Subject: Painting robot for our coating booths

We run a contract coating business with nine booths. Operators stand in solvent vapour or powder all shift, and good sprayers are hard to replace. We want a floor-standing, six-axis painting robot arm that is safe in an explosive atmosphere and carries two automatic electrostatic powder guns. Together with our sister plants we would take 150 a year. We run and repair them ourselves, so worn items must come out without sending the arm away.

The booths are Zone 1, gas group IIC, T4, with powder in the air. We need IP65. Our sprayers don't program: they must lead the guns through a job by hand with no more than 50 N, and the arm must replay it within ±1 mm at the wrist. It must not drop if power or air fails.

The payload is 3 kg, centred up to 300 mm ahead of the tool face. We also hang 3 kg of valves and hoses on each of the two arm sections. We need 1.7 m from the vertical axis to the wrist, a 200° sweep, and guns that roll 300° each way. Speeds are 120°/s on the three main axes and 540°/s on the three wrist axes.

The existing floor plates have four M20 anchors on a 420 mm square. The tool face is ISO 9409-1-40-4-M6. Each gun weighs 0.72 kg and has two M5 threads 22 mm apart; the guns sit 80 mm apart. The robot must pass a 750 mm door and weigh no more than 450 kg with its guns. Each booth has 400 V three-phase at 4 kVA, and air at 6 to 8 bar, up to 1000 L/min. The control cabinet stands outside the booth and will be built to suit your arm.

We understand you have machining, turning, gear cutting, sheet metal, welding, plastics forming, printing and assembly in house, with the usual foundries, forges, moulders, heat treaters, platers and electronics suppliers.

---

**What decides the design**

Two demands pull against each other. The drives must swing the arm at 120°/s, yet a sprayer must push it with 50 N. Everything electric must also be kept away from the vapour.

**1. Keep the vapour out of the housings**

Flameproof units would mean a heavy enclosure for each of six motors, three joint encoders and the switches. I pressurise three rooms instead: turret, connection box and elbow. Ordinary servo motors then work inside them. Flow switches prove the purge before power comes on, and pressure switches cut it if the overpressure is lost. The forearm tube holds nothing electric, so a lip seal shuts it off.

**2. Put the elbow's drive in the turret**

A drive at the elbow is the simple layout. Its motor, reducer and clutch weigh 10.2 kg, which adds 10.2 × 9.81 × 0.9 = 90 N m at the shoulder. I put it in the turret, where it turns a 190 mm crank. A 900 mm rod joins the crank to an equal lever on the elbow, so the forearm keeps its tilt when the shoulder moves.

The upper arm is 900 mm and the elbow-to-wrist line 1100 mm. With the upper arm 20° above horizontal and the forearm line 10° below, the reach is 900 cos 20° + 1100 cos 10° = 1929 mm.

**3. Free the joints for teaching**

Pushing the arm through its 232:1 drives is hopeless. A clutch at the joint would have to hold 996 N m. Behind the last gear stage (116:20) it sees 996 / 5.8 = 172 N m, so a 250 N m tooth clutch does. Springs engage it and air releases it, so a failure locks the joint to its braked motor. An encoder on the joint side records the taught path.

**4. Carry the arm's weight with air**

The shoulder needs an estimated 375 N m to hold the arm, or 417 N at the sprayer's hand. Springs could carry that without air, but their pull is set once, and the hung loads raise the moment to about 411 N m. I use a 100 mm air cylinder on a pin at 98 mm radius. Its rod side has 7363 mm², so each bar gives 736 N × 0.098 m = 72 N m. The shoulder takes 5.2 to 5.7 bar and the elbow 2.4 to 2.7.

Pressure switches allow teaching only near the set value. A band of 0.5 bar would let in 36 N m, or 40 N at the hand, so they are set to 0.125 bar: 9 N m, or 10 N. A lock valve on each cylinder keeps its air if the supply or the power fails.

**5. Main drives**

Each of J1 to J3 has a 1 kW motor, a 40:1 planetary reducer and the gear stage. This gives 3.18 × 232 × 0.9 = 664 N m rated and 996 N m at the current limit. The peak tooth force is 996 / 0.145 = 6.9 kN. On 27 mm of common face at module 2.5, the pinion's root sees about 320 MPa, so the gears are cut from pre-hardened bar. Their flanks aren't shown to last: they see up to about 1100 MPa at that peak, and such steel endures about 800. Hardening the teeth before grinding has to be worked out before release. One crossed roller bearing behind each main gear takes thrust, radial load and tilting in 25 mm of width.

The cylinders, not the gears, set the turret's width. They reach 315.5 mm from the middle, inside covers 675 mm across.

**6. Wrist motors behind, shafts in front**

Three gearmotors at the wrist would add 7.3 kg, or 78 N m at the elbow, and need a pressurised room there. They sit in the elbow housing instead and turn three concentric members inside a 112 × 4 mm aluminium tube. None of the arm's own leads crosses the wrist, so the axes can turn 360° each way.

| Axis | Ratio | Load of 3 kg at 300 mm | Rated torque |
|---|---|---|---|
| J4 | 48:1 | 14.4 N m | 27.6 N m |
| J5 | 36.4:1 | 11.6 N m | 20.9 N m |
| J6 | 28:1 | 11.1 N m | 16.1 N m |

The last 7:1 of J6 sits in the final knuckle, so the long shaft and small bevels carry a seventh of its torque.

**7. Leads through a turning base**

Seventeen leads and hoses pass J1. Twisted by 120° in the 330 mm tube, the outer ones would stretch by about 1 % each cycle. I lay them in two ribbons, coiled like a clock spring in the base, so that they bend and do not twist. Above J1, the six lines for the elbow pass through the hollow shoulder and cross the elbow's pivot in a conduit.

**8. Earthing**

Earth leads bond the box, turret, upper arm, crank and elbow. Screws cross each bonded tube joint, and fleece rings bridge the bearings of rod and wrist. The ABS covers have conductive paint.

**How the pieces are made at 150 a year**

- **Sand casting:** base in ductile iron; turret, upper arm and elbow housing in A356-T6. They are hollow and carry 1° of draft.
- **Milling from solid:** wrist housings, connection box, gear case and rod, in 6061.
- **Flame cutting and milling:** pedestal, in S235.
- **Turning:** hubs, neck, spindles and pins.
- **Hobbing:** the main joints' gears, idlers and pinions in 42CrMo4 bar that is hardened before cutting. The flanks are then ground by a gear grinding shop, so that each mesh can be set to 0.05 mm of play.
- **Vacuum forming:** side and elbow covers, in ABS.
- **Laser cutting:** caps, panels, gaskets, and the crank and motor plate before machining.
- **Bought:** motors, reducers, clutches, encoders, cylinders, valves, bearings, seals, bevel gears, belt and guns.

**Assembly**

1. Put the laced harness, tray and cable tube into the base, then fit the pedestal.
2. Build up J1's hub, neck, bearing, gear case and gear.
3. Lower the turret, with J1's drive in it, guided by two long dowels.
4. Put crank, rod and upper arm into the slot, then hubs and bearings from both sides.
5. Fit gears, drives, idlers and cylinders, and set the meshes with the turret warm.
6. Hang the elbow housing and pin the rod.
7. Fit the wrist motors on their plate, then the forearm; tension the belt and shim the bevels.
8. Connect leads and air, mount the guns, close the covers and test the purge.

**Service**

J2's and J3's drives come out whole from under the side covers, once their cylinders and idlers are off. Before that, a pin through gear and turret must hold the joint, which then has neither brake nor balance, a prop must carry the forearm, and the cylinder must be vented. The wrist leads unplug behind a panel in the upper arm. J1's motor and reducer pass a window in the cheek, but its clutch, pinion and encoder need the turret lifted.

**Check against the request**

- **Payload:** met on drive torque at rest for the load alone, by the table above; the wrist's own weight and the acceleration have yet to be added. The tilting load on the bearing of J6's last reducer, which carries the tool, is to be tested. At the other drives' current limit J6 would reach 24 N m, above its last reducer's 20 N m rating, so its own drive is limited to 20 N m.
- **3 kg on each arm section:** met on drive torque; about 411 of 664 N m even without the balancer.
- **Reach, sweep, roll:** met by the arm; 1929 mm for 1700, 240° for 200°, 360° each way for 300°. The guns' own hoses run outside, and their slack for the full roll is to be tested.
- **Speed:** met for one axis at a time (4640 rpm on J1 to J3, of 5000). Missed when axes add up: the forearm's own tilt is limited to 129°/s, and J4 plus J5 to 825°/s. The motors of J1 to J5 then run above their rated 3000 rpm, so torque at top speed is to be tested. Do you need such axes at full speed together? If not, the controller slows those moves; if so, the ratios must come down and the torques be worked out again.
- **±1 mm replay:** to be tested, with next to nothing to spare. Unground teeth need 0.1 mm of play, which gives ±0.7 mm from J1, ±0.6 mm from J2 and ±0.8 mm from J3, up to ±1.5 mm together when all three reverse. So the teeth are ground and each mesh is set to 0.05 mm with the turret warm, as its aluminium grows more than the gears. That halves the sum to about ±0.8 mm. The reducers are bought with 3 arcminutes of play at most, which adds 0.15 mm to J1's 0.33 and 0.15 mm to the 0.69 of J2 and J3: √(0.48² + 0.84²) = 0.97 mm. The share of reducers, clutches and the encoders' own gears is to be measured, and free running from cold to be tested. Only 0.03 mm is left for clutches and encoder gears, so sprung encoder pinions and a clutch without play must be worked out.
- **50 N by hand:** to be tested. The main joints should stay under 30 N at the set pressure. With J2 and J3 both at the edge of the pressure switches' band of 9 N m it is 30 + 9 / 0.9 + 9 / 1.1 = 48 N. So narrow a band may trip more often. It is 9 / 72 = 0.125 bar, and on the larger cylinder that J2 needs only 9 / (72 × 1.25²) = 0.08 bar; whether regulator and switches can hold that is to be tested. At full speed the hoses lose 0.2 bar, so the lock valves then close and reopen in each stroke, which is to be tested too. The wrist axes have no clutches and are turned through their gears. Whether 50 N is enough there isn't known: gear friction and the guns' weight must be calculated, and the wrist motors may have to help.
- **No drop on failure:** to be tested, with brakes, clutches and lock valves.
- **Mass:** met; 403 of 450 kg with guns, before J2's larger cylinder.
- **750 mm door:** met; 675 mm as drawn, and about 700 mm once J2's cover clears the larger cylinder, which is some 25 mm thicker.
- **4 kVA:** to be tested. The motors' ratings add up to 3.6 kW, which leaves little for losses. At their current limit they would take 3.6 × 1.5 = 5.4 kW at rated speed and more above it, so the cabinet caps their sum at 2.8 kW, which slows some moves. With an assumed efficiency of 85 % and 0.12 kW for brakes and controls, that draws 2.8 / 0.85 + 0.12 = 3.4 kW, or 3.8 kVA at an assumed power factor of 0.9.
- **Air:** missed on paper at 6 bar. With 5.7 bar at the cylinder and about 0.2 lost in the hose, only 0.1 bar is left for regulator and valves. They need more, so J2's cylinder must have the next standard bore, 125 mm. It then takes 5.7 / 1.25² = 3.6 bar, but widens the turret. Nor does its barrel, 140 mm across, fit at the present anchor: at the end of J2's swing its corner would lie 218 − 9 + 67 = 276 mm from the middle, and the turret's opening ends at 274 mm. A new place for the anchor, longer pins, the hoses' runs and a deeper cover have to be worked out. Total flow is missed at the peak: with both joints rising at 120°/s, the larger cylinder and J3's take 145 × 4.6 + 91 × 3.7 = about 1000 L/min, and the purge comes on top. An air tank ahead of the inlet, or slower moves, must be planned.
- **Zone 1, IIC, T4, powder, IP65:** to be tested and certified. For the powder I need its dust zone and ignition temperatures from you.
- **Floor, tool and gun interfaces:** met; 22 mm holes on the 420 mm square, four M6 on a 40 mm circle, and M5 screws 22 mm apart for guns at 80 mm.
- **Repair on site:** met, except that the parts under the turret, such as J1's clutch and encoder, need a hoist. J4's roller bearing is screwed on inside the bonded drive tubes and is changed together with them.

The model that follows doesn't have J2's larger cylinder, hardened gear teeth, sprung encoder pinions or clutches without play yet, and that holds up its release.

design.py (build123d, millimetres) builds the pieces and their assembly, and ends with product, the parts list, where each made piece names the folder of its shop programs. Its other words: bodies: what moves as one, the first standing still; joins: how the copies of a body hold; joints: a tree, each at 0 in the pose drawn; loops: pins that close a linkage; couples: gears, screws, belts and cables; cables: drawn only; order: each copy with the way it comes from, and how far; show: about six seconds of the product at work; stands: false if it is held, hung or bolted down; mounted: what a wall, door or bench holds; yearly: how many are made in a year; spec: the ratings, loads, sizes and flows of such a product; drives: what moves each axis; tools: tool points with their payload. Part 1 of 5:

FILE: design.py
"""Six-axis explosion-proof painting robot with a parallel link, an offset wrist and two powder guns."""

from collections import defaultdict
from functools import cache
from itertools import accumulate
from math import acos, asin, atan2, copysign, cos, degrees, hypot, pi, radians, remainder, sin, sqrt, tan
from typing import NamedTuple

from build123d import *


# ---------------------------------------------------------------- axes and pose
SHOULDER_HEIGHT = 784
ARM_LENGTH = 900
FOREARM_LENGTH, FOREARM_RISE, FOREARM_SIDE = 1088, 160, 30  # the wrist point, from the elbow pivot
LEVER = 190  # crank and elbow lever
KNUCKLE_OFFSET = 100  # J6 beside J4
TOOL_DROP, TOOL_FACE = 114, 77  # the tool flange below J5 and ahead of J6
J1_RANGE, J2_RANGE, J3_UP, J3_DOWN, WRIST_RANGE = 120, 70, 60, 45, 360
J3_HIGHEST = 50  # the forearm's steepest rise above the horizontal
BASE_TURN, LEAN, DIP = 7, 19.5, 27.5  # base against turret, upper arm back, forearm tube down
ROLL, BEND, TURN, GUN_TURN = 10, -31, 178, -40
FOREARM_SLANT = degrees(atan2(FOREARM_RISE, FOREARM_LENGTH))
CRANK_SWING = (FOREARM_SLANT - J3_HIGHEST, FOREARM_SLANT + J3_DOWN + J2_RANGE)  # the crank above the horizontal
ELBOW_SWING = (FOREARM_SLANT - J3_UP, FOREARM_SLANT + J3_DOWN)  # the crank against the upper arm's normal

# ---------------------------------------------------------------- shop sizes
DRAFT = 1  # on the castings' flanks
PLAY = 0.04  # off every pilot
SEAT_6800, SEAT_6805, SEAT_3206, SEAT_6909 = 18.99, 36.98, 61.98, 67.98  # M7 and N7 housings of the ball bearings
ROD_SEAT, IDLER_SEAT = 46.975, 61.975  # N7, for a 3204 in aluminium and a 3206 whose outer ring turns under the load
CIRCLIPS = {47: (49.5, 1.85, 1.75, 4.4, 6.4), 62: (65, 2.15, 2, 5.5, 7.3)}  # DIN 472, by the bore: the groove's diameter and width; the ring's thickness, breadth and lugs
SHIM = 0.5  # DIN 988, stacked in tenths as the mesh asks; drawn as one
WIDTH_3204, WIDTH_3206 = 20.6, 23.8  # the double-row bearings
LEAD_IN = 0.5
FLIP = Rot(180, 0, 0)
GASKET, GASKET_SHEET = 2, 3  # closed-cell foam, squeezed by a third down to its stops
GASKET_STOP, GASKET_HOLE = {4: 6, 5: 8}, {4: 5.8, 5: 7.7}  # across, for each size of screw; the foam holds its stops captive
PITCH = {3: 0.5, 4: 0.7, 5: 0.8, 6: 1, 8: 1.25, 10: 1.5, 12: 1.75, 16: 1.5, 20: 1.5, 25: 1.5, 32: 1.5}
CLEARANCE = {3: 3.4, 4: 4.5, 5: 5.5, 6: 6.6, 8: 9, 10: 11, 12: 13.5, 20: 22}
CAP_HEAD = {3: 5.5, 4: 7, 5: 8.5, 6: 10, 8: 13, 10: 16, 12: 18}  # ISO 4762
COUNTERBORE = {3: 6, 4: 8, 5: 10, 6: 11, 8: 14, 10: 18}
KEY_SIZE = {3: 2.5, 4: 3, 5: 4, 6: 5, 8: 6, 10: 8, 12: 10}


class Holes(NamedTuple):
    """A pattern of like holes that go down from a plane."""

    plane: Plane
    points: list
    d: float
    depth: float
    kind: str = "drill"  # drill, ream, tap, or tap through
    bore: tuple = ()  # counterbore: diameter, depth
    sink: float = 0  # countersink diameter


class Round(NamedTuple):
    """A turned piece from z = start upward: each step is a diameter and the z at which it ends."""

    start: float
    outside: list
    inside: list = []


class Ring(NamedTuple):
    """A crossed roller bearing with mounting holes in both rings."""

    bore: float
    outer: float
    width: float
    inner_circle: float
    outer_circle: float
    screw: int
    count: int
    tapped: bool = False  # the inner ring's holes


class Key(NamedTuple):
    """A parallel key to DIN 6885, with its keyway's depth in the shaft and in the hub. Form AB has one square end, for a keyway that runs out."""

    width: float
    height: float
    depth: float
    rise: float
    length: float
    form: str = "A"

    @property
    def name(self):
        return f"Key {self.width}x{self.length}"


SPINDLE_KEY = Key(6, 6, 3.5, 2.8, 18)  # a low one, for J4's hollow spindle and the wheel that is broached to suit
TUBE_KEY, SLEEVE_KEY = Key(8, 7, 4, 3.3, 18), Key(8, 7, 4, 3.3, 14, "AB")  # the size for shafts of over 22 to 30, which the bought hubs have


def level(z, up=1):
    return Plane((0, 0, z), (1, 0, 0), (0, 0, up))


def up(frame, z):
    return frame * Pos(0, 0, z)


def polar(r, angle, centre=(0, 0)):
    return centre[0] + r * cos(radians(angle)), centre[1] + r * sin(radians(angle))


def circle_of(d, count, first=None, centre=(0, 0)):
    first = 180 / count if first is None else first
    return [polar(d / 2, first + k * 360 / count, centre) for k in range(count)]


def corners(x, y, centre=(0, 0)):
    return [(centre[0] + i * x, centre[1] + j * y) for i, j in ((1, 1), (-1, 1), (-1, -1), (1, -1))]


def about(at, points):
    return [(at[0] + x, at[1] + y) for x, y in points]


def mirrored(points):
    return [*points, *((-p[0], *p[1:]) for p in reversed(points) if p[0])]


def tapped(plane, points, m, depth, through=False):
    return Holes(plane, points, m, depth, "tap through" if through else "tap")


def clear(plane, points, m, depth, head=0, sunk=False):
    return Holes(plane, points, CLEARANCE[m], depth, bore=(COUNTERBORE[m], head) if head else (), sink=2.24 * m if sunk else 0)


def reamed(plane, points, d, depth):
    return Holes(plane, points, d, depth, "ream")


def radial(r, angle, z):
    return Plane((*polar(r, angle), z), (0, 0, 1), (*polar(1, angle), 0))


def cross_hole(z, d):
    return reamed(radial(d / 2, 90, z), [(0, 0)], 3, d)


def witness_mark(plane, at=(0, 0)):
    """One of two drill spots that face each other across a wrist joint at its zero"""
    return Holes(plane, [at], 2, 0.6)


# ---------------------------------------------------------------- main joints J1 to J3, along the axis from the arm's mid-plane
MAIN_BEARING = Ring(90, 210, 25, 112, 187, 8, 12)  # RU148
RACE_SEAT = MAIN_BEARING.outer + 2 * PLAY
HUB_FOOT, BEARING_SEAT, HUB_D, HUB_BORE, HUB_PILOT = 80, 134, 130, 70, 6
BEARING_TOP = BEARING_SEAT + MAIN_BEARING.width
SEAL_D, SEAL_WIDTH = 160, 12  # DIN 3760 lip seal 130 x 160 x 12
SEAL_SEAT = BEARING_SEAT - SEAL_WIDTH - 1
MODULE, GEAR_TEETH, IDLER_TEETH, PINION_TEETH, BACKLASH = 2.5, 116, 56, 20, 0.044
MESH_SET, MESH_TRAVEL = 0.05, 0.3  # each mesh is set this much inside its nominal centres: 0.05 of play between ground flanks, or 0.3 each way at the wrist; idlers and drives can be moved this far each way
GEAR_BACK, GEAR_WEB, GEAR_TOP, GEAR_RECESS = 163, 177, 192, 270
MAIN_REDUCTION = 40
DRIVE_SEAT, DRIVE_PILOT, DRIVE_FLANGE, DRIVE_FLANGE_T, DRIVE_CIRCLE = 152, 116, 146, 12, 132
CLUTCH_LENGTH, REDUCER_LENGTH, MOTOR_LENGTH = 55, 95, 135
PINION_START, PINION_END, WASHER_D, WASHER_T = 13, 43, 31, 6
PINION_BORE, SPLINE_D, SPLINE_WIDTH, SPLINES = 21, 25, 5, 6  # ISO 14, 6 x 21 x 25
STUB_FLANGE, STUB_FLAT, STUB_CIRCLE, STUB_PILOT, STUB_TOP, STUB_JOURNAL = 76, 20, 56, 30, 163, 24
IDLER_START, IDLER_SHOULDER, IDLER_BOSS = DRIVE_SEAT + PINION_START, 2, (80, 196)
ENCODER_PILOT, ENCODER_FLANGE, ENCODER_CIRCLE = 40, 76, 66
TRAIN_ANGLE, ENCODER_ANGLE = -80, -5
IDLER_CENTRES, PINION_CENTRES, J1_CENTRES = (MODULE * teeth / 2 - MESH_SET for teeth in (GEAR_TEETH + IDLER_TEETH, IDLER_TEETH + PINION_TEETH, GEAR_TEETH + PINION_TEETH))
IDLER_AT = polar(IDLER_CENTRES, TRAIN_ANGLE)
STUB_AT = polar(MESH_TRAVEL, TRAIN_ANGLE + 90, IDLER_AT)
DRIVE_AT, ENCODER_AT = polar(PINION_CENTRES, TRAIN_ANGLE, IDLER_AT), polar(PINION_CENTRES, ENCODER_ANGLE, IDLER_AT)
J1_DRIVE_AT, J1_ENCODER_AT = (-J1_CENTRES, 0), polar(J1_CENTRES, 140)
BALANCER_RADIUS, BALANCER_ANGLE, BALANCER_PLANE, BALANCER_EYE, EYE_WIDTH = 98, -120, 258, 20, 24
ANCHOR_AT = polar(436, BALANCER_ANGLE)
FOREARM_MASS_ANGLE, CYLINDER_SLANT = 21, 3  # the forearm's centre of mass above the tube's direction, seen from the elbow pivot; allows for the cylinder's swing
CRANK_CLOCK = BALANCER_ANGLE + 90 - FOREARM_MASS_ANGLE - CYLINDER_SLANT  # the balancer pin against the crank: the cylinder pulls hardest where the forearm's weight does
BUFFER_T, BUFFER_FLOOR, OVERRUN = 24, 6, 2  # the pads; what lies under their screws' heads; degrees past the range at which they are met
STOP_FLANK, STOP_HALF_ANGLE, STOP_HEIGHT, STOP_SCREWS = (111, 147), 20, 22, [(125, 12), (125, -12)]  # the blocks of J2 and J3
SLEW_STOP_SIZE, SLEW_STOP_RADIUS, SLEW_STOP_SCREWS = (44, 26, 29), 96, [(11, 0), (-11, 0)]  # the blocks of J1
STOP_HEADS = 11
MASTER_PIN, MASTER_RADIUS, MASTER_ANGLE = 8, 124, 135  # a pin goes through gear and turret when J1 is straight, the arm upright or the forearm tube level
J1_SHIFT, J1_CLOCK = 127, -90  # lifts the joint's sizes to heights above the floor; turns its stop away from the drive and the encoder

# ---------------------------------------------------------------- base and connection box
FOOT_HEIGHT, BASE_TOP, BASE_FLOOR, DRUM_R, BASE_WALL, BASE_EDGE = 36, 138, 16, 198, 14, 4
BASE_PLAN = [(255, 0, 0), (255, 158, 0), (300, 160, 22), (300, 212, 40), (218, 300, 40), (160, 300, 30), (145, 292, 0), (-145, 292, 0),
             (-160, 300, 30), (-218, 300, 40), (-300, 212, 40), (-300, 140, 30), (-255, 100, 40), (-255, 0, 0)]
ANCHOR_SQUARE, BASE_DOWELS = 420, [(250, 182), (250, -182)]  # four M20 anchors, two 14 H7 dowels
TUNNEL_OUTER, TUNNEL_TOP, TUNNEL_FOOT, TUNNEL_ROOF, TUNNEL_WALL = 292, 120, 150, 95, 12  # fork pockets
BUTTRESS_ANGLE, BUTTRESS_WIDTH, BUTTRESS_FOOT = 35, 84, 258
THROAT_FACE, THROAT_HALF, THROAT_TOP, THROAT_FLANGE_TOP = 255, 150, 128, 137
BASE_MOUTH, RING_D, RING_CIRCLE, RING_TOP = 300, 386, 356, 172
PEDESTAL_SPIGOT = BASE_MOUTH - 0.2  # free enough to go in together with the ring's dowel
BOX_WIDTH, BOX_HEIGHT, BOX_DEPTH, BOX_WALL, BOX_BACK, BOX_MIDDLE, LID_T = 296, 144, 98, 12, 8, 80, 5
BOX_WINDOW = (110, 70)
BOX_SCREWS = [*corners(120, 48), (0, 48), (0, -48)]
LID_SCREWS = [*corners(139, 63), *corners(48, 66)]
SOCKETS, SOCKET_D, SOCKET_SCREWS = [(-45, -10), (45, -10)], (54, 42), (26, 21)  # power and signals: two shell sizes, so that their plugs cannot be swapped
AIR_INLET, EARTH_STUD = (-30, 42), (30, 42)
BOX_EARTH, BOX_NOZZLE = (-105, 20), (-95, -20)
CLAMP_AT = (39, 10)  # a cable clamp's screw, from its earth lug's
BOARD_SIZE, BOARD_AT, BOARD_HOLES, BOARD_LIFT = (70, 76), (95, 0), corners(30, 33), 10
COLUMN_D, COLUMN_STEP_D, COLUMN_STEP_TOP, COLUMN_TOP, LAND_D = 212, 224, 186, 218, 322
ZERO_PLATE_SPAN, ZERO_PLATE_ANGLE, ZERO_PLATE_T = (140, 154), 10, 5
NECK_D, NECK_BOTTOM, NECK_CIRCLE = 256, 216, 234
CASE_BOTTOM, CASE_FLOOR, CASE_WALL = 278, 288, 20
CASE_DOWEL_HELD, CASE_DOWEL_PROUD = 15, 35  # they guide the turret before the teeth meet

# ---------------------------------------------------------------- J1's cable loop
# The leads are laced into two ribbons that stand on edge in the base, coiled like a clock spring: 1050 long between two clamps, in one and a half turns. J1's range
# winds the coil up or lets it out by a third of a turn, and bends it no tighter than R 60. The leads then rise in a tube that turns with the turret, so none is twisted.
TRAY_D, TRAY_T, TRAY_CIRCLE = 296, 6, 276
CABLE_TUBE_D, CABLE_TUBE_WALL, CABLE_TUBE_SPAN, CABLE_TUBE_NOTCH, BUNDLE_R = 65, 3, (BASE_FLOOR + 1, 345), 20, 24
WINDOW_ANGLE, WINDOW_BACK, WINDOW_SPAN = 30, 8, (36, 140)  # the tube's window, against the turret; how near the axis it is cut; its heights
FOOT_PLATE_R, FOOT_PLATE_T = (44, 15), 5  # round the tube, and under the inner clamp
COIL_RADII, OUTER_CLAMP_ANGLE = (72, 86, 106, 113, 106, 100, 102, 109, 118, 128, 136, 138, 132), -60  # at even steps from the inner clamp to the outer, which is set against the base
SPINE_SIZE, SPINE_FOOT, SPINE_WEB, BAR_T, SQUEEZE = (22, 24, 97), 12, 2, 3, 0.5
RIBBONS = ({"J2": 10, "air": 10, "valves": 7, "purge": 6, "J3 encoder": 5, "purge valve": 4, "flow switch": 4, "earth": 4},  # the outer and the inner one, from below, with the diameters
           {"J1": 10, "J3": 10, "J4": 7, "J5": 7, "J6": 7, "J2 encoder": 5, "J1 encoder": 5, "elbow switches": 4, "pressure switch": 4})

# ---------------------------------------------------------------- turret, about the J2 axis, z toward the near cover
TURRET_HALF, TURRET_WALL, TURRET_BOTTOM, TURRET_FLOOR = 250, 11, 335, 359
TURRET_PLAN = [(302, -453, 85), (302, -201, 230), (0, 492, 188)]
RIM_WIDTH, RIM_T = 28, 16
CHIN_FRONT, CHIN_HALF = 274, 150  # the seat of the gear case's nose
SLOT_HALF, SLOT_EDGE, SLOT_ROOT, SLOT_BEND, CHEEK_WALL = 109, 18, 22, 26, 12
BEARING_BOSS, BOSS_LOBES, BEARING_BOSS_TOP = 232, 304, 139
SLOT_FLOOR = [(420, -178), (-97, -178), (-127, -84), (-420, -84)]  # the crank clears it with its buffer crushed
FLUTE_AT, FLUTE_WIDTH, FLUTE_DEPTH = SLOT_HALF - 2, 20, 5  # cored out of the belly's roof under each root of the slot
BULKHEAD = (138, 150)  # its pads stand low, so that the casting feeds them through it
WINDOWS = [((208, -340), 136), ((-150, -274), 100)]  # the larger passes J1's motor and reducer, and each looks through the other cheek's smaller one
VALVE_AT, FITTING_SCREWS = (222, -228), [(0, 18), (0, -18)]
EARTH_AT = (120, -385)
RELIEF_SIDE, RELIEF_HEIGHT, RELIEF_THREAD = 205, 455, 32
REGULATOR_AT = (-45, -372)
CABLE_HOLE, DRIVER_D, DRIVER_T, TONGUE = 110, 136, 6, 12  # the plate whose tongue turns the cable tube
COVER_TOP, COVER_INSET, COVER_RADIUS, COVER_T, COVER_DRAFT, COVER_SCREW_INSET = 337.5, 22, 44, 4.5, 3, 12.5

# ---------------------------------------------------------------- upper arm, crank and rod; y along the arm
ARM_DEPTH, ARM_HALF, ARM_WALL, ARM_FOOT_R, ARM_EDGE = 138, 50, 7, 85, 8
FORK_HALF, FORK_GAP, FORK_ROOT, FORK_R, FORK_RAMP, FORK_SHOULDER, FORK_APEX = 63, 43, 778, 42, (738, 788), 838, 116
FORK_BLEND = 60
ARM_BOSS_D, FORK_RELIEF = 140, 10
PANEL_AT, PANEL_SIZE, PANEL_T, PANEL_SEAT = (0, 588), (76, 146), 3, 48
PANEL_SCREWS = corners(27, 38, PANEL_AT)
ARM_BUMP, BUMP_R = (ARM_DEPTH / 2 - 14, 715), 27
BUMP_HOLLOW_R = BUMP_R - ARM_WALL  # the dome is cored out to the arm's wall
GROMMET_D, GROMMET_T, CONDUIT_D, LEAD_CIRCLE = 34, 12, 25, 12.2  # the leads lie side by side in the conduit's bore of 20
COUPLER_D, COUPLER_LENGTH, COUPLER_SEAT = 16, 60, 15.95
HOLDER_SIZE, HOLDER_FOOT, HOLDER_SCREWS = (36, 62, 10), -35, [(13.5, 0), (-13.5, 0)]  # it stands on a pad behind the panel
HOLDER_BORES, BESIDE_HOLDER = {"J5": 12, "J4": 31, "J6": 50}, 26  # the couplers above its foot; where hose and earth lead pass it
CAP_D, CAP_T, CAP_CIRCLE, CAP_STUB = 76, 5, 58, 40
CRANK_T, CRANK_EYE_R, CRANK_HUB_R = 20, 32, 74
ROD_START, ROD_MIDDLE, ROD_END, ROD_WIDTH, ROD_EYE_R, ROD_SHOULDER = 33, 45, 59, 30, 30, 41  # the bearings' middle lies halfway between lever and crank
ROD_BEARING, ROD_BEARING_TOP = ROD_MIDDLE - WIDTH_3204 / 2, ROD_MIDDLE + WIDTH_3204 / 2
# The elbow's stop: a degree past each end of J3's range the crank's lever or its horn meets a sleeve on the upper arm
POST_RADIUS, POST_D, POST_LENGTH, POST_SEAT, POST_BOSS, SLEEVE_D, HORN_R, HORN_REACH = 108, 20, 55, 56, 46, 44, 20, 110
POST_ANGLE = ELBOW_SWING[1] + 1 + degrees(asin((SLEEVE_D / 2 + CRANK_EYE_R) / POST_RADIUS))
HORN_ANGLE = POST_ANGLE + 1 + degrees(asin((SLEEVE_D / 2 + HORN_R) / POST_RADIUS)) - ELBOW_SWING[0]
POST_AT, POST_BOSS_END = polar(POST_RADIUS, POST_ANGLE), HUB_FOOT - POST_LENGTH - 8

# ---------------------------------------------------------------- elbow housing; x to the rear, y up, z toward the near cover
ELBOW_NEAR, ELBOW_FAR, ELBOW_FRONT, ELBOW_WALL, ELBOW_RIM_T, ELBOW_FRONT_WALL = 65, 125, 140, 7, 10, 14
ELBOW_ARC, ELBOW_R, ELBOW_FRONT_SPAN, ELBOW_BROW = (85, 156), 109, (52, 250), (-50, 183, 80)  # the brow, an arc from which the top falls to the front
LUG_HALF, LUG_R, LUG_SLOT, LEVER_EYE_R, LUG_SKIN = 30, 44, 26, 30, 1
LEVER_ROOT, LEVER_BLEND = (130, 52), 20  # where the lever's back runs into the wall, and the blend there
PIVOT_HALF, PIVOT_SEAT, PIVOT_SHOULDER, LEVER_SEAT = 40, 16, 56, (44, 4)  # the pivot's boss and bearings; the recess for the lever's nut
HOOD_ARC, HOOD_R, HOOD_FRONT, HOOD_FRONT_HALF, HOOD_FLANGE = (82, 151), 99, 138, 92, 12
HOOD_DEPTHS, HOOD_EDGE = (118, 60), 20
ELBOW_RELIEF_AT, ELBOW_RELIEF_THREAD = (60, -89), 25  # x and z on the underside, beside the fork
HOOD_T, HOOD_CROWN, HOOD_WALL = 3.2, 3, 2.8  # the formed sheet at the flange, the crown and the flanks

# ---------------------------------------------------------------- forearm; z forward from the elbow pivot
TUBE_D, TUBE_WALL, FLANGE_D, FLANGE_T, FLANGE_CIRCLE, FLANGE_PILOT = 112, 4, 166, 12, 152, 140
NOSE_START, NOSE_D, NOSE_STEP = 946, 116, (114, 6)
PAD_START, PAD_END, PAD_WIDTH, PAD_T, PAD_CORNER = 660, 870, 75, 2, 12
ROLL_BEARING = Ring(35, 95, 15, 45, 83, 4, 8, tapped=True)  # RU66 on J4 and J5
WRIST_SEAL, WRIST_RING_T, EARTH_RING_T = (55, 70, 8), 2, 3  # DIN 3760, with an earthing ring behind it, on J4 and J5; J6's ring
CARRIER_D, CARRIER_T, CARRIER_SLEEVE, CARRIER_HEADS = 98, 11, 11, 7.5  # the cup on the outer ring that holds them and shuts its greasing holes
TRACK_T, SKIRT_BORE = CARRIER_T + 1, CARRIER_D + 2
ROLL_SEAT, ROLL_PILOT = 984, 3
WRIST_BACK = ROLL_SEAT + ROLL_BEARING.width
OUTER_TUBE_D, OUTER_TUBE_BORE, OUTER_TUBE_SPAN, LAP = 60, 54, (195, 975), 30
REAR_SEAT_D, WHEEL_BORE, REAR_BEARING, SPINDLE_START = 45, 44, 150, 111
MIDDLE_TUBE_D, MIDDLE_TUBE_BORE, MIDDLE_TUBE_SPAN = 50, 40, (232, 930)  # with its steel ends it gives J5 8200 N m a radian: the guns' weight sinks their tips by 0.6
MIDDLE_D, MIDDLE_BORE, SHAFT_D, SHAFT_BODY = 25, 14, 10, 12
FLOAT = 1.5  # on both sides of the rear bearings, which takes up the tubes' lengths and their warming
J4_CUT, J4_TEETH, J4_FACE, J4_CENTRES = (1.5, 0.04), (24, 72), (102, 114), 72  # module and thinning; pinion and wheel; where they lie
J5_BELT, BELT_PITCH, BELT_WIDTH, BELT_T, PULLEY_WIDTH = 86, 8, 12, 2.5, 14  # carbon cord, for 620 N of pull at the peak
BIG_PULLEY, SMALL_PULLEY, J5_CENTRES, BELT_TRAVEL = 40, 22, 146.2, 8  # the centres of a 544 belt, and how far they can be set each way
MOTOR_PLATE, MOTOR_PLATE_T, J6_SEAT = 74, 8, 26
PILLARS, PILLAR_D, PILLAR_PILOT, PILLAR_SEAT = corners(72, 54), 16, 10, 122
J4_REDUCTION, J5_REDUCTION, J6_REDUCTION, HAND_REDUCTION = 16, 20, 4, 7
SMALL_REDUCER_LENGTH, J6_REDUCER_LENGTH, SMALL_MOTOR_LENGTH, SMALL_PILOT, SMALL_CIRCLE, SMALL_SHAFT = 75, 62, 105, 40, 52, 14

# ---------------------------------------------------------------- wrist
WRIST_R, WRIST_FLAT, MITRE, MITRE_CAP_T, BLEND, WRIST_CAP = 58, 45, 13, 3, 10, (67, 54)
BEND_SEAT = 42
BEND_TOP = BEND_SEAT + ROLL_BEARING.width
KNUCKLE_FLOOR = BEND_TOP + TRACK_T
KNUCKLE_R, KNUCKLE_START, KNUCKLE_ROOM, KNUCKLE_FLOOR_T, KNUCKLE_SLOPE, KNUCKLE_FACE = 52, 46, 76, 7, 30, 112
BARREL_R, BARREL_END, SKIRT_D, HAND_TOP = 48, 58, 78, 74
HAND_SEAT, HAND_FLANGE, HAND_FLANGE_T, HAND_BODY, HAND_OUTPUT, HAND_PILOT, HAND_SEAL = 52, 70, 5, 47, 50, 20, 7  # J6's flange reducer and its seal
HAND_R, HAND_WAIST, NOZZLE_R, NOZZLE_END, HAND_MITRE, HAND_CAP = 38, 26, 31, 48, -1, (41, 29)
BIG_BEVEL, SMALL_BEVEL = (2, 30, 11, 0.04), (1.5, 20, 6, 0.15)  # mitre gears: module, teeth, face and the pair's backlash
BIG_BEVEL_BACK, SMALL_BEVEL_BACK, BEVEL_PIN, BEVEL_SPACER_T = 52, 26, 21.5, 1
TOOL_CIRCLE, TOOL_PILOT, TOOL_D = 40, 25, 50  # ISO 9409-1-40-4-M6

# ---------------------------------------------------------------- gun bracket and guns; z along the stem from the tool flange
DISC_D, DISC_T, STEM_SIZE, STEM_REBATE, STEM_END = 70, 15, 32, 8, 142
BLOCK_SIZE, BLOCK_EDGE = (62, 150, 52), 6
BLOCK_POCKET, BLOCK_POCKET_AT = (21, 38, 56), (20.5, 58.5)  # keep the tool under the payload
GUN_SPACING, GUN_ANGLE, GUN_LENGTH, GUN_HEIGHT, GUN_WIDTH = 80, 65, 400, 70, 36
NOZZLE_LENGTH, TIP_LENGTH = 122, 27
GUN_HEEL = (44, 52)  # the middle of the mounting face, up from the barrel and ahead of the gun's back


# ================================================================ sketches and features
def rounded(points):
    """A face through corners (x, y, radius)."""
    runs = []
    for before, corner, after in zip(points[-1:] + points[:-1], points, points[1:] + points[:1]):
        at, r = Vector(corner[:2]), corner[2] if len(corner) > 2 else 0
        u, v = ((Vector(p[:2]) - at).normalized() for p in (before, after))
        half = radians(u.get_angle(v)) / 2
        runs.append([at + u * (r / tan(half)), at + (u + v).normalized() * (r / sin(half) - r), at + v * (r / tan(half))] if r else [at])
    edges = []
    for run, following in zip(runs, runs[1:] + runs[:1]):
        if len(run) > 1:
            edges.append(Edge.make_three_point_arc(*run))
        if (run[-1] - following[0]).length > 1e-6:
            edges.append(Edge.make_line(run[-1], following[0]))
    return upward(Face(Wire(edges)))


def upward(face):
    return face if face.normal_at().Z > 0 else -face


def inset(face, by):
    return upward(Face(face.outer_wire().offset_2d(-by))) if by else face


def hull(*circles):
    """The face inside a band drawn round circles (x, y, r), which are listed anticlockwise."""
    normals = []
    for a, b in zip(circles, circles[1:] + circles[:1]):
        normals.append(degrees(atan2(b[1] - a[1], b[0] - a[0]) - acos((a[2] - b[2]) / hypot(b[0] - a[0], b[1] - a[1]))))
    edges = []
    for k, (a, b) in enumerate(zip(circles, circles[1:] + circles[:1])):
        come, go = normals[k - 1], normals[k - 1] + (normals[k] - normals[k - 1]) % 360
        edges.append(Edge.make_three_point_arc(*(polar(a[2], t, a) for t in (come, (come + go) / 2, go))))
        edges.append(Edge.make_line(polar(a[2], go, a), polar(b[2], go, b)))
    return upward(Face(Wire(edges)))


def disc(d, at=(0, 0)):
    return Face(Wire.make_circle(d / 2, Plane((*at, 0))))


def oblong(width, height, r, at=(0, 0)):
    return rounded([(*p, r) for p in corners(width / 2, height / 2, at)])


def prism(face, z0, z1, draft=0, plane=Plane.XY):
    """The face, drawn from z0 to z1 and leaning in by the draft."""
    if not draft:
        return plane.location * Solid.extrude(Pos(0, 0, z0) * face, (0, 0, z1 - z0))
    solid = Solid.extrude_taper(face, (0, 0, abs(z1 - z0)), draft)
    return plane.location * Pos(0, 0, z0) * (solid if z1 > z0 else solid.mirror(Plane.XY))


def drafted(face, z0, z1, draft=DRAFT):
    """The face at z = 0, the parting, drawn both ways with draft."""
    return prism(face, 0, z1, draft).fuse(prism(face, 0, z0, draft))


def rod(d, z0, z1, at=(0, 0), plane=Plane.XY):
    return plane.location * Solid.make_cylinder(d / 2, abs(z1 - z0), Plane((*at, min(z0, z1))))


def seat(d, floor, mouth, at=(0, 0), plane=Plane.XY):
    """A bore with a lead-in at its mouth."""
    way = 1 if mouth > floor else -1
    lead = Solid.make_cone(d / 2, d / 2 + LEAD_IN, LEAD_IN, Plane((*at, mouth - way * LEAD_IN), z_dir=(0, 0, way)))
    return rod(d, floor, mouth, at, plane).fuse(plane.location * lead)


def circlip_groove(bore, z):
    d, width = CIRCLIPS[bore][:2]
    return d, z, z + width


def setting_slot(d, floor, mouth):
    """A register in which a drive or an encoder slides along x until its teeth have no more play than they need."""
    face = oblong(d + 2 * MESH_TRAVEL, d, d / 2)
    return prism(face, floor, mouth).fuse(prism(inset(face, -LEAD_IN), mouth, mouth - LEAD_IN, 45))


def branch(trunk, limb):
    """Two round solids, blended where they meet."""
    both, skins = trunk.fuse(limb), (trunk.shell(), limb.shell())
    return both.fillet(BLEND, [e for e in both.edges() if all(skin.distance_to(e @ t) < 1e-3 for skin in skins for t in (0.3, 0.5, 0.7))])


def profile(piece):
    """The half section (r, z) of a turned piece, anticlockwise, with a lead-in on each outer corner."""
    def side(steps):
        starts = [piece.start] + [z for _, z in steps]
        return [p for (d, z), z0 in zip(steps, starts) for p in ((d / 2, z0), (d / 2, z))]

    points = side(piece.outside) + side(piece.inside or [(0, piece.outside[-1][1])])[::-1]
    out = []
    for a, b, c in zip(points[-1:] + points[:-1], points, points[1:] + points[:1]):
        u, v = Vector(a) - Vector(b), Vector(c) - Vector(b)
        if b[0] and v.cross(u).Z > 0 and min(u.length, v.length) > 2.5 * LEAD_IN:
            out += [tuple(Vector(b) + w.normalized() * LEAD_IN)[:2] for w in (u, v)]
        else:
            out.append(b)
    return out


def half_section(points):
    points = profile(points) if isinstance(points, Round) else points
    return Face(Wire.make_polygon([(r, 0, z) for r, z in points]))


def drill(*patterns):
    """Cuts patterns of holes into the part that is being built."""
    tools = []
    for h in patterns:
        r = h.d / 2
        if h.bore:
            wall = [(h.bore[0] / 2, 0), (h.bore[0] / 2, -h.bore[1]), (r, -h.bore[1])]
        else:
            wall = [(h.sink / 2, 0), (r, r - h.sink / 2)] if h.sink else [(r, 0)]
        wall.append((r, -h.depth))
        if h.kind == "tap":
            wall += [(r - PITCH[h.d] / 2, -h.depth), (r - PITCH[h.d] / 2, -h.depth - 2 * PITCH[h.d])]
        tool = Solid.revolve(half_section([(0, 0), *wall, (0, wall[-1][1])]), 360, Axis.Z)
        tools += [h.plane.location * Pos(*p) * tool for p in h.points]
    add(tools, mode=Mode.SUBTRACT)


def gear_outline(teeth, module, backlash):
    """Involute teeth of 20 degrees, the first on +x."""
    pitch = module * teeth / 2
    base, tip, root = pitch * cos(radians(20)), pitch + module, pitch - 1.25 * module
    foot = max(base, root)

    def involute(r):
        return sqrt(max((r / base) ** 2 - 1, 0)) - acos(min(base / r, 1))

    def half(r):
        return degrees((pi * module / 2 - backlash) / 2 / pitch + involute(pitch) - involute(r))

    edges, flank = [], (foot, (foot + tip) / 2, tip)
    for k in range(teeth):
        a, b = 360 * k / teeth, 360 * (k + 1) / teeth
        edges.append(Edge.make_three_point_arc(*(polar(r, a - half(r)) for r in flank)))
        edges.append(Edge.make_line(polar(tip, a - half(tip)), polar(tip, a + half(tip))))
        edges.append(Edge.make_three_point_arc(*(polar(r, a + half(r)) for r in flank[::-1])))
        gap = [polar(foot, a + half(foot)), polar(root, a + half(foot)), polar(root, b - half(foot)), polar(foot, b - half(foot))]
        gap = gap if foot > root else gap[1:3]
        edges += [Edge.make_line(p, q) for p, q in zip(gap, gap[1:])]
    return upward(Face(Wire(edges)))


def tip_diameter(teeth, module=MODULE):
    return module * (teeth + 2)


def cut_teeth(teeth, z0, z1, module=MODULE, backlash=BACKLASH):
    """Cuts the tooth gaps into the blank that is being built."""
    add(rod(tip_diameter(teeth, module) + 10, z0, z1).cut(prism(gear_outline(teeth, module, backlash), z0 - 1, z1 + 1)), mode=Mode.SUBTRACT)


def along(face, count):
    """Points at even steps round an outline, the first where it crosses +y."""
    wire = face.outer_wire()
    top = wire.param_at_point(max(wire.intersect(Edge.make_line((0, -2000), (0, 2000))).vertices(), key=lambda v: v.Y).center())
    return [(round(p.X, 1), round(p.Y, 1)) for p in (wire.position_at((top + k / count) % 1) for k in range(count))]


# ================================================================ base
THROAT = Plane((THROAT_FACE, 0, BOX_MIDDLE), (0, 1, 0), (1, 0, 0))
RING_SCREWS, RING_DOWEL = circle_of(RING_CIRCLE, 16), [(0, -RING_CIRCLE / 2)]
TRAY_SCREWS = circle_of(TRAY_CIRCLE, 4, OUTER_CLAMP_ANGLE + 45)
BASE_HOLES = [tapped(level(BASE_TOP), RING_SCREWS, 10, 14),
              Holes(level(0, -1), corners(ANCHOR_SQUARE / 2, ANCHOR_SQUARE / 2), CLEARANCE[20], FOOT_HEIGHT, sink=36),
              reamed(level(FOOT_HEIGHT), BASE_DOWELS, 14, FOOT_HEIGHT),
              tapped(THROAT, BOX_SCREWS, 6, 10), reamed(level(BASE_TOP), RING_DOWEL, 8, 13), tapped(level(BASE_FLOOR), TRAY_SCREWS, 5, 8)]
ANCHOR_SPOT = (44, FOOT_HEIGHT - 2)


def base_outer(stock=0):
    bottom, top, face = -stock, BASE_TOP + stock, THROAT_FACE + stock
    plan = BASE_PLAN[1:-1]
    tunnel = [(TUNNEL_FOOT + 24, 0), (TUNNEL_ROOF, TUNNEL_TOP, 10)]
    crown = [(TUNNEL_OUTER - 1, 0), (TUNNEL_OUTER - 3, TUNNEL_TOP - 22, 2 * BASE_EDGE), (TUNNEL_OUTER - 24, TUNNEL_TOP, 2 * BASE_EDGE)]
    buttress = [(0, 20), (BUTTRESS_FOOT + 8, 20), (DRUM_R - 8, BASE_TOP - 5), (0, BASE_TOP - 5)]
    with BuildPart() as part:
        foot = rounded(plan + [(x, -y, r) for x, y, r in reversed(plan)])
        add([prism(foot, 0, FOOT_HEIGHT, DRAFT), prism(disc(2 * DRUM_R), 0, top, DRAFT), *([prism(foot, bottom, 0)] if stock else [])])
        fillet(part.edges().filter_by_position(Axis.Z, FOOT_HEIGHT - 0.1, FOOT_HEIGHT + 0.1), BASE_EDGE)
        add(prism(rounded(mirrored(tunnel)), -300, 300, plane=Plane.XZ) & prism(rounded(mirrored(crown)), -300, 300, plane=Plane.YZ))
        wedge = prism(rounded(buttress), -60, 60, plane=Plane.XZ) & prism(oblong(600, BUTTRESS_WIDTH + 8, 0), 0, top, 3 * DRAFT)
        wedge = wedge.fillet(2 * BASE_EDGE, [e for e in wedge.edges() if e.center().X > DRUM_R and abs(e.center().Y) > 1 and e.center().Z > FOOT_HEIGHT])
        add([Rot(0, 0, a) * wedge for a in (BUTTRESS_ANGLE, -BUTTRESS_ANGLE, 180 + BUTTRESS_ANGLE, 180 - BUTTRESS_ANGLE)])
        for start, height in ((100, THROAT_TOP), (THROAT_FACE - 18, THROAT_FLANGE_TOP)):
            end = face + (2 if stock else 9)
            throat = prism(rounded([(start, -THROAT_HALF), (end, -THROAT_HALF), (end, THROAT_HALF), (start, THROAT_HALF)]), 0, height, DRAFT)
            throat = throat.fillet(2 * BASE_EDGE, throat.faces().sort_by(Axis.Z)[-1].edges().filter_by(Axis.X))
            add(throat if stock else throat.split(Plane.YZ.offset(face), Keep.BOTTOM))
    return part.part


def base_room(stock=0):
    inner, mouth, top = DRUM_R - BASE_WALL - 2, BASE_MOUTH / 2 - stock, BASE_TOP + stock
    with BuildPart() as part:
        revolve(Plane.XZ * rounded([(0, BASE_FLOOR), (inner, BASE_FLOOR, 10), (inner, BASE_TOP - 24, 8), (mouth, BASE_TOP - 24), (mouth, top), (0, top)]), Axis.Z)
        add(prism(oblong(2 * (THROAT_HALF - BASE_WALL - 2), 98, 10, (0, -13)), -150, -20, plane=THROAT))
        add(prism(oblong(*BOX_WINDOW, 12), -21, 2 * stock, plane=THROAT))
    return part.part


def fork_pocket(reach=TUNNEL_FOOT + 30):
    inner, outer, roof = DRUM_R + 2, TUNNEL_OUTER - TUNNEL_WALL - 1, TUNNEL_TOP - TUNNEL_WALL
    return prism(rounded([(inner, FOOT_HEIGHT, 5), (outer, FOOT_HEIGHT, 5), (outer, roof, 22), (inner, roof, 5)]), -reach, reach, plane=Plane.YZ)


def make_base():
    with BuildPart() as part:
        add(base_outer())
        add([base_room(), fork_pocket(), Rot(0, 0, 180) * fork_pocket(), seat(BASE_MOUTH, BASE_TOP - 5, BASE_TOP)], mode=Mode.SUBTRACT)
        add([rod(*ANCHOR_SPOT, FOOT_HEIGHT + 1, p) for p in BASE_HOLES[1].points], mode=Mode.SUBTRACT)
        drill(*BASE_HOLES)
    return part.part


BOX_SIDE = Plane((-BOX_WIDTH / 2, 25, 60), (0, 0, 1), (-1, 0, 0))
BOARD_POSTS = [(BOARD_AT[0] + x, BOARD_AT[1] + y) for x, y in BOARD_HOLES]
BOX_HOLES = [tapped(level(BOX_DEPTH), LID_SCREWS, 5, 12), clear(level(BOX_BACK), BOX_SCREWS, 6, BOX_BACK),
             tapped(level(BOX_BACK), BOARD_POSTS, 3, BOX_BACK, True), tapped(level(BOX_BACK), [BOX_EARTH, BOX_NOZZLE], 6, BOX_BACK, True),
             tapped(level(BOX_BACK), [(BOX_EARTH[0] + CLAMP_AT[0], BOX_EARTH[1] + CLAMP_AT[1])], 4, BOX_BACK, True), tapped(BOX_SIDE, [(0, 0)], 20, BOX_WALL, True)]
BOX_FLOOR = (BOX_WIDTH - 2 * BOX_WALL, BOX_HEIGHT - 2 * BOX_WALL, 16)


def make_connection_box():
    with BuildPart() as part:
        extrude(oblong(BOX_WIDTH, BOX_HEIGHT, 10), BOX_DEPTH)
        add([prism(oblong(*BOX_FLOOR), BOX_BACK, BOX_DEPTH), prism(oblong(*BOX_WINDOW, 12), 0, BOX_BACK)], mode=Mode.SUBTRACT)
        drill(*BOX_HOLES)
    return part.part


SOCKET_HOLES = [p for at, half in zip(SOCKETS, SOCKET_SCREWS) for p in corners(half, half, at)]
LID_HOLES = [tapped(level(LID_T), SOCKET_HOLES, 4, LID_T, True), tapped(level(LID_T), [EARTH_STUD], 6, LID_T, True)]


def lid_sketch():
    return oblong(BOX_WIDTH + 2, BOX_HEIGHT + 4, 10).cut(*(disc(CLEARANCE[5], p) for p in LID_SCREWS), *map(disc, SOCKET_D, SOCKETS), disc(20.5, AIR_INLET))


def make_box_lid():
    with BuildPart() as part:
        extrude(lid_sketch(), LID_T)
        drill(*LID_HOLES)
    return part.part


def lid_gasket_sketch():
    return oblong(BOX_WIDTH + 2, BOX_HEIGHT + 4, 10).cut(oblong(*BOX_FLOOR), *(disc(GASKET_HOLE[5], p) for p in LID_SCREWS))


def make_lid_gasket():
    with BuildPart() as part:
        extrude(lid_gasket_sketch(), GASKET_SHEET)
    return part.part


HUB_CIRCLE = circle_of(MAIN_BEARING.inner_circle, MAIN_BEARING.count)
GEAR_DOWEL, HUB_SCREWS = HUB_CIRCLE[:1], HUB_CIRCLE[1:]  # one of the bearing's holes passes the dowel that clocks the gear on its hub
GEAR_DOWEL_LENGTH, GEAR_DOWEL_HELD = 60, 18
RACE_SCREWS = circle_of(MAIN_BEARING.outer_circle, MAIN_BEARING.count)
HUB_DOWEL = [(MAIN_BEARING.inner_circle / 2, 0)]
PEDESTAL_SEAT = HUB_FOOT + J1_SHIFT
PEDESTAL_ROOF = PEDESTAL_SEAT - 30
PEDESTAL_HOLLOW, PEDESTAL_PILOT, PEDESTAL_WELL = 170, BASE_TOP - 6, COLUMN_D - 28
HUB_SEAT = level(PEDESTAL_SEAT).rotated((0, 0, J1_CLOCK))
LAND = RING_TOP + 3
ZERO_PLATE_SCREWS = [polar(sum(ZERO_PLATE_SPAN) / 2, way * 0.6 * ZERO_PLATE_ANGLE) for way in (1, -1)]
PEDESTAL_HOLES = [clear(level(RING_TOP), RING_SCREWS, 10, RING_TOP - BASE_TOP), reamed(level(RING_TOP), RING_DOWEL, 8, RING_TOP - BASE_TOP), tapped(level(LAND), ZERO_PLATE_SCREWS, 4, 9),
                  tapped(HUB_SEAT, HUB_SCREWS, 8, 30, True), reamed(HUB_SEAT, HUB_DOWEL, 8, 11)]


def make_pedestal():
    outside = [(PEDESTAL_SPIGOT, BASE_TOP), (RING_D, RING_TOP), (LAND_D, LAND), (COLUMN_STEP_D, COLUMN_STEP_TOP), (COLUMN_D, COLUMN_TOP)]
    inside = [(PEDESTAL_HOLLOW, PEDESTAL_ROOF), (HUB_BORE, PEDESTAL_SEAT), (PEDESTAL_WELL, COLUMN_TOP)]
    with BuildPart() as part:
        for steps, mode in ((outside, Mode.ADD), (inside, Mode.SUBTRACT)):
            add([rod(d, z0, z1) for (d, z1), z0 in zip(steps, [PEDESTAL_PILOT] + [z for _, z in steps])], mode=mode)
        add(seat(MAIN_BEARING.bore, PEDESTAL_SEAT - HUB_PILOT - 1, PEDESTAL_SEAT), mode=Mode.SUBTRACT)
        drill(*PEDESTAL_HOLES)
    return part.part


ZERO_PLATE_HOLES = [clear(level(ZERO_PLATE_T), ZERO_PLATE_SCREWS, 4, ZERO_PLATE_T, sunk=True)]


def zero_plate_sketch():
    """Its notch lies under the turret's middle seam when J1 is straight."""
    inner, outer = ZERO_PLATE_SPAN
    sector = rounded([(0, 0), polar(2 * outer, -ZERO_PLATE_ANGLE), polar(2 * outer, ZERO_PLATE_ANGLE)])
    return (disc(2 * outer).cut(disc(2 * inner)).face() & sector).cut(rounded([(outer - 3, 0), (outer + 1, -2), (outer + 1, 2)])).face()


def make_zero_plate():
    with BuildPart() as part:
        extrude(upward(zero_plate_sketch()), ZERO_PLATE_T)
        drill(*ZERO_PLATE_HOLES)
    return part.part


NECK_SCREWS = circle_of(NECK_CIRCLE, 8, 0)
NECK = Round(NECK_BOTTOM, [(NECK_D - 10, NECK_BOTTOM + 8), (NECK_D, CASE_BOTTOM)],
             [(COLUMN_D + 8, 238), (HUB_D + 6, SEAL_SEAT + J1_SHIFT), (SEAL_D, BEARING_SEAT + J1_SHIFT), (MAIN_BEARING.outer, CASE_BOTTOM)])
NECK_HOLES = [tapped(level(BEARING_SEAT + J1_SHIFT), RACE_SCREWS, 8, 16), tapped(level(CASE_BOTTOM), NECK_SCREWS, 8, 18)]


def turned(piece, *holes):
    with BuildPart() as part:
        revolve(half_section(piece), Axis.Z)
        if holes:
            drill(*holes)
    return part.part


def make_neck():
    return turned(NECK, *NECK_HOLES)


def case_sketch(by=0):
    return hull((0, 0, tip_diameter(GEAR_TEETH) / 2 + 4 + by), (*J1_ENCODER_AT, ENCODER_FLANGE / 2 + 4 + by), (*J1_DRIVE_AT, DRIVE_FLANGE / 2 + 4 + by))


CASE_RIM = along(case_sketch(CASE_WALL / 2), 24)
CASE_SCREWS, CASE_DOWELS = CASE_RIM[::2], CASE_RIM[1::12]
DRIVE_HOLES = circle_of(DRIVE_CIRCLE, 8)
DRIVE_SCREWS = DRIVE_HOLES[1:-1]  # a drive meshes toward +x; the two holes under its mate stay empty
CASE_PLUGS = about(J1_DRIVE_AT, DRIVE_SCREWS)  # through them J1's mesh is set, looked at and greased
CASE_HOLES = [clear(level(TURRET_BOTTOM), CASE_SCREWS, 8, TURRET_BOTTOM - CASE_BOTTOM), clear(level(CASE_FLOOR), NECK_SCREWS, 8, CASE_FLOOR - CASE_BOTTOM, sunk=True),
              reamed(level(TURRET_BOTTOM), CASE_DOWELS, 8, CASE_DOWEL_PROUD + 2), tapped(level(CASE_FLOOR), CASE_PLUGS, 8, CASE_FLOOR - CASE_BOTTOM, True)]


def make_gear_case():
    with BuildPart() as part:
        add(prism(case_sketch(CASE_WALL), CASE_BOTTOM, TURRET_BOTTOM))
        add([prism(case_sketch(), CASE_FLOOR, TURRET_BOTTOM), rod(RACE_SEAT, CASE_BOTTOM, CASE_FLOOR)], mode=Mode.SUBTRACT)
        drill(*CASE_HOLES)
    return part.part


# ================================================================ turret
@cache
def turret_sketch(by=0):
    return inset(rounded(mirrored(TURRET_PLAN)), by)


def turret_outer(half=TURRET_HALF):
    low = TURRET_PLAN[0][1]
    chin = rounded([(-CHIN_FRONT, low + 2, 3), (-150, low + 2), (-150, low + 60), (-CHIN_FRONT - 8, low + 60)])
    return drafted(turret_sketch(), -half, half).fuse(drafted(chin, -CHIN_HALF, CHIN_HALF))


def slot_sketch(by=0):
    """The bends of the floor's step keep their centres, so that the wall under them is even."""
    radii = (0, SLOT_BEND + by, SLOT_BEND - by, 0)
    return rounded([(x - 0.75 * by, y - by, r) if r else (x, y - by) for (x, y), r in zip(SLOT_FLOOR, radii)] + [(-420, 300), (420, 300)])


def turret_slot():
    slot = prism(slot_sketch(), -SLOT_HALF, SLOT_HALF)
    return slot.fillet(SLOT_ROOT, [e for e in slot.edges() if abs(abs(e.center().Z) - SLOT_HALF) < 1e-3 and e.center().Y < 0])


SIDES = (Location(), Rot(0, 180, 0))  # near cheek, far cheek
UNDERSIDE = Plane((0, TURRET_BOTTOM - SHOULDER_HEIGHT, 0), (1, 0, 0), (0, -1, 0))
GEAR_ZERO = (CRANK_CLOCK, BALANCER_ANGLE)  # the near cheek's gear turns the crank, the far one's the upper arm
STOP_ANGLES = [[zero + 180 + end + way * (OVERRUN + 2 * STOP_HALF_ANGLE) for end, way in zip(swing, (-1, 1))] for zero, swing in zip(GEAR_ZERO, (CRANK_SWING, (-J2_RANGE, J2_RANGE)))]
SLEW_STOPS = [Rot(0, 0, way * (J1_RANGE + OVERRUN)) * Pos(SLEW_STOP_RADIUS, way * (SLEW_STOP_SIZE[1] + BUFFER_T)) * Rot(0, 0, 90 + way * 90) for way in (1, -1)]
PADS = [(DRIVE_AT, DRIVE_FLANGE + 4), (STUB_AT, STUB_FLANGE + 4), (ENCODER_AT, ENCODER_FLANGE + 4), (ANCHOR_AT, STUB_FLANGE + 2), (VALVE_AT, 56), (REGULATOR_AT, 56), (EARTH_AT, 30)]
DRIVE_PLACE, ENCODER_PLACE = (Pos(*at) * Rot(0, 0, angle + 180) for at, angle in ((DRIVE_AT, TRAIN_ANGLE), (ENCODER_AT, ENCODER_ANGLE)))
J1_DRIVE_PLACE, J1_ENCODER_PLACE = (Pos(x, -y) for x, y in (J1_DRIVE_AT, J1_ENCODER_AT))  # on the underside
PAD_SLOTS, PAD_BORES = [(DRIVE_PLACE, DRIVE_PILOT), (ENCODER_PLACE, ENCODER_PILOT)], [STUB_AT, ANCHOR_AT]
STUB_SCREWS, ENCODER_SCREWS = circle_of(STUB_CIRCLE, 6), circle_of(ENCODER_CIRCLE, 3)
IDLER_SCREWS = [polar(STUB_CIRCLE / 2, TRAIN_ANGLE + a) for a in (75, 145, 215, 285)]
COVER_SCREWS = along(turret_sketch(COVER_SCREW_INSET), 20)
DRIVER_SCREWS = circle_of(DRIVER_D - 12, 3, 0)

def cheek_holes(side):
    def on(z, place=Location()):
        return Plane(SIDES[side] * Pos(0, 0, z) * place)

    pad = DRIVE_SEAT - BULKHEAD[0]
    return [tapped(on(TURRET_HALF), COVER_SCREWS, 5, 11), tapped(on(BEARING_SEAT), RACE_SCREWS, 8, 16),
            *(tapped(on(BEARING_BOSS_TOP, Rot(0, 0, angle)), STOP_SCREWS, 10, 21) for angle in STOP_ANGLES[side]),
            reamed(on(BEARING_BOSS_TOP), [polar(MASTER_RADIUS, GEAR_ZERO[side] + MASTER_ANGLE)], MASTER_PIN, 16),
            tapped(on(DRIVE_SEAT, DRIVE_PLACE), DRIVE_SCREWS, 6, pad, True), tapped(on(DRIVE_SEAT), about(ANCHOR_AT, STUB_SCREWS) + [EARTH_AT], 6, pad, True),
            tapped(on(DRIVE_SEAT), about(STUB_AT, IDLER_SCREWS), 6, 13), tapped(on(DRIVE_SEAT, ENCODER_PLACE), ENCODER_SCREWS, 4, 10),
            tapped(on(DRIVE_SEAT), about(VALVE_AT, FITTING_SCREWS) + about(REGULATOR_AT, FITTING_SCREWS), 4, 10)]


FLOOR_T = TURRET_FLOOR - TURRET_BOTTOM
RELIEF = Plane((TURRET_PLAN[0][0] - RELIEF_SIDE * tan(radians(DRAFT)), RELIEF_HEIGHT - SHOULDER_HEIGHT, -RELIEF_SIDE), (0, 1, 0), (1, 0, -tan(radians(DRAFT))))


def from_below(points):
    return [(x, -y) for x, y in points]


TURRET_HOLES = [*cheek_holes(0), *cheek_holes(1), tapped(UNDERSIDE, from_below(CASE_SCREWS), 8, 15), reamed(UNDERSIDE, from_below(CASE_DOWELS), 8, CASE_DOWEL_HELD + 1),
                *(tapped(Plane(UNDERSIDE.location * place), SLEW_STOP_SCREWS, 10, 19) for place in SLEW_STOPS),
                reamed(UNDERSIDE, from_below([polar(MASTER_RADIUS, J1_CLOCK + MASTER_ANGLE)]), MASTER_PIN, FLOOR_T), tapped(Plane(UNDERSIDE.location * J1_DRIVE_PLACE), DRIVE_SCREWS, 6, 13),
                tapped(Plane(UNDERSIDE.location * J1_ENCODER_PLACE), ENCODER_SCREWS, 4, 10), tapped(UNDERSIDE, DRIVER_SCREWS, 4, 10), tapped(RELIEF, [(0, 0)], RELIEF_THREAD, TURRET_WALL + 2, True)]


def boss_sketch(side):
    """The ring that carries a cheek's bearing, with a lobe for each stop block and one for the mastering pin."""
    lobes = [Rot(0, 0, angle) * oblong(80, 84, 0, (BEARING_BOSS / 2, 0)) for angle in STOP_ANGLES[side]] + [disc(26, polar(MASTER_RADIUS, GEAR_ZERO[side] + MASTER_ANGLE))]
    return (disc(BEARING_BOSS).fuse(*lobes) & disc(BOSS_LOBES)).clean().face()


def slot_wall():
    """The slot with its walls. A flute under each root takes out the metal that gathers where floor, cheek and ledge meet."""
    outline, wall = slot_sketch(CHEEK_WALL), SLOT_HALF + CHEEK_WALL
    x, y = SLOT_FLOOR[0]
    with BuildPart() as part:
        add(prism(outline, -wall, wall))
        for z in (FLUTE_AT, -FLUTE_AT):
            with BuildSketch(Plane.YZ.shift_origin((0, y - CHEEK_WALL, z)).offset(x)):
                with BuildLine():
                    arc = ThreePointArc((0, -FLUTE_WIDTH / 2), (FLUTE_DEPTH, 0), (0, FLUTE_WIDTH / 2))
                    Polyline(arc @ 1, (-1, FLUTE_WIDTH / 2), (-1, -FLUTE_WIDTH / 2), arc @ 0)
                make_face()
            sweep(path=Pos(0, 0, z) * Wire(outline.edges().filter_by(lambda e: e.center().Y < 0)), mode=Mode.SUBTRACT)
    return part.part


def turret_room(stock=0, reach=TURRET_HALF):
    """The pressurised chamber: the belly and both cheeks, less the walls that carry the drives."""
    wall, floor = SLOT_HALF + CHEEK_WALL, TURRET_FLOOR - SHOULDER_HEIGHT
    with BuildPart() as part:
        add(drafted(turret_sketch(TURRET_WALL), RIM_T - TURRET_HALF, TURRET_HALF - RIM_T))
        split(bisect_by=Plane((0, floor, 0), z_dir=(0, 1, 0)))
        add(prism(turret_sketch(RIM_WIDTH), -reach, reach))
        add(slot_wall(), mode=Mode.SUBTRACT)
        for side, turn in enumerate(SIDES):
            outline = oblong(900, 1200, 0).cut(slot_sketch() if side == 0 else slot_sketch().mirror(Plane.YZ), *(disc(d, at) for at, d in WINDOWS)).face()
            ledge = slot_sketch(CHEEK_WALL).cut(slot_sketch()).face()
            walls = [prism(outline, *BULKHEAD), prism(ledge if side == 0 else ledge.mirror(Plane.YZ), wall, BULKHEAD[0]), prism(boss_sketch(side), wall, BEARING_BOSS_TOP + stock)]
            walls += [rod(d, BULKHEAD[1], DRIVE_SEAT + stock, at) for at, d in PADS]
            add([turn * w for w in walls], mode=Mode.SUBTRACT)
        add(rod(CABLE_HOLE, reach - TURRET_HALF, -FLOOR_T - 5, plane=UNDERSIDE))
    return part.part


def turret_skin(half=TURRET_HALF):
    """The turret's outside: the slot between the cheeks is blended into the flanks."""
    slot = turret_slot()
    with BuildPart() as part:
        add(turret_outer(half))
        add(slot, mode=Mode.SUBTRACT)
        outline, cut = turret_sketch().outer_wire(), part.edges(Select.LAST)
        fillet([e for e in part.edges() if e in cut and all(outline.distance_to((p.X, p.Y, 0)) < 3 for p in e.positions((0, 0.5, 1))) and abs(e.center().Z) > 1], SLOT_EDGE)
    return part.part


def make_turret():
    with BuildPart() as part:
        add(turret_skin())
        split(bisect_by=UNDERSIDE, keep=Keep.BOTTOM)
        add(turret_room(), mode=Mode.SUBTRACT)
        for turn in SIDES:
            bores = [seat(RACE_SEAT, BEARING_SEAT, BEARING_BOSS_TOP), seat(SEAL_D, SEAL_SEAT, BEARING_SEAT), rod(HUB_D + 10, SLOT_HALF - 1, SEAL_SEAT)]
            bores += [seat(STUB_PILOT, BULKHEAD[0], DRIVE_SEAT, at) for at in PAD_BORES] + [place * setting_slot(d, BULKHEAD[0], DRIVE_SEAT) for place, d in PAD_SLOTS]
            add([turn * b for b in bores], mode=Mode.SUBTRACT)
        add([UNDERSIDE.location * J1_DRIVE_PLACE * setting_slot(DRIVE_PILOT, -FLOOR_T, 0), UNDERSIDE.location * J1_ENCODER_PLACE * seat(ENCODER_PILOT, -FLOOR_T, 0)], mode=Mode.SUBTRACT)
        drill(*TURRET_HOLES)
    return part.part


TRAY_TOP = BASE_FLOOR + TRAY_T
INNER_CLAMP = Rot(0, 0, 90) * Pos(COIL_RADII[0], 0, TRAY_TOP + FOOT_PLATE_T)  # against the tube's window
OUTER_CLAMP = Rot(0, 0, OUTER_CLAMP_ANGLE) * Pos(COIL_RADII[-1], 0, TRAY_TOP)
SPINE_SCREWS, BAR_SCREWS = [(0, 7.5), (0, -7.5)], [(0, SPINE_FOOT / 2), (0, SPINE_SIZE[2] - 5)]
SPINE_FACES = [Plane((way * SPINE_SIZE[0] / 2, 0, 0), (0, way, 0), (way, 0, 0)) for way in (1, -1)]
SPINE_HOLES = [tapped(SPINE_FACES[0], BAR_SCREWS, 4, SPINE_SIZE[0], True), tapped(level(0, -1), SPINE_SCREWS, 5, 8)]
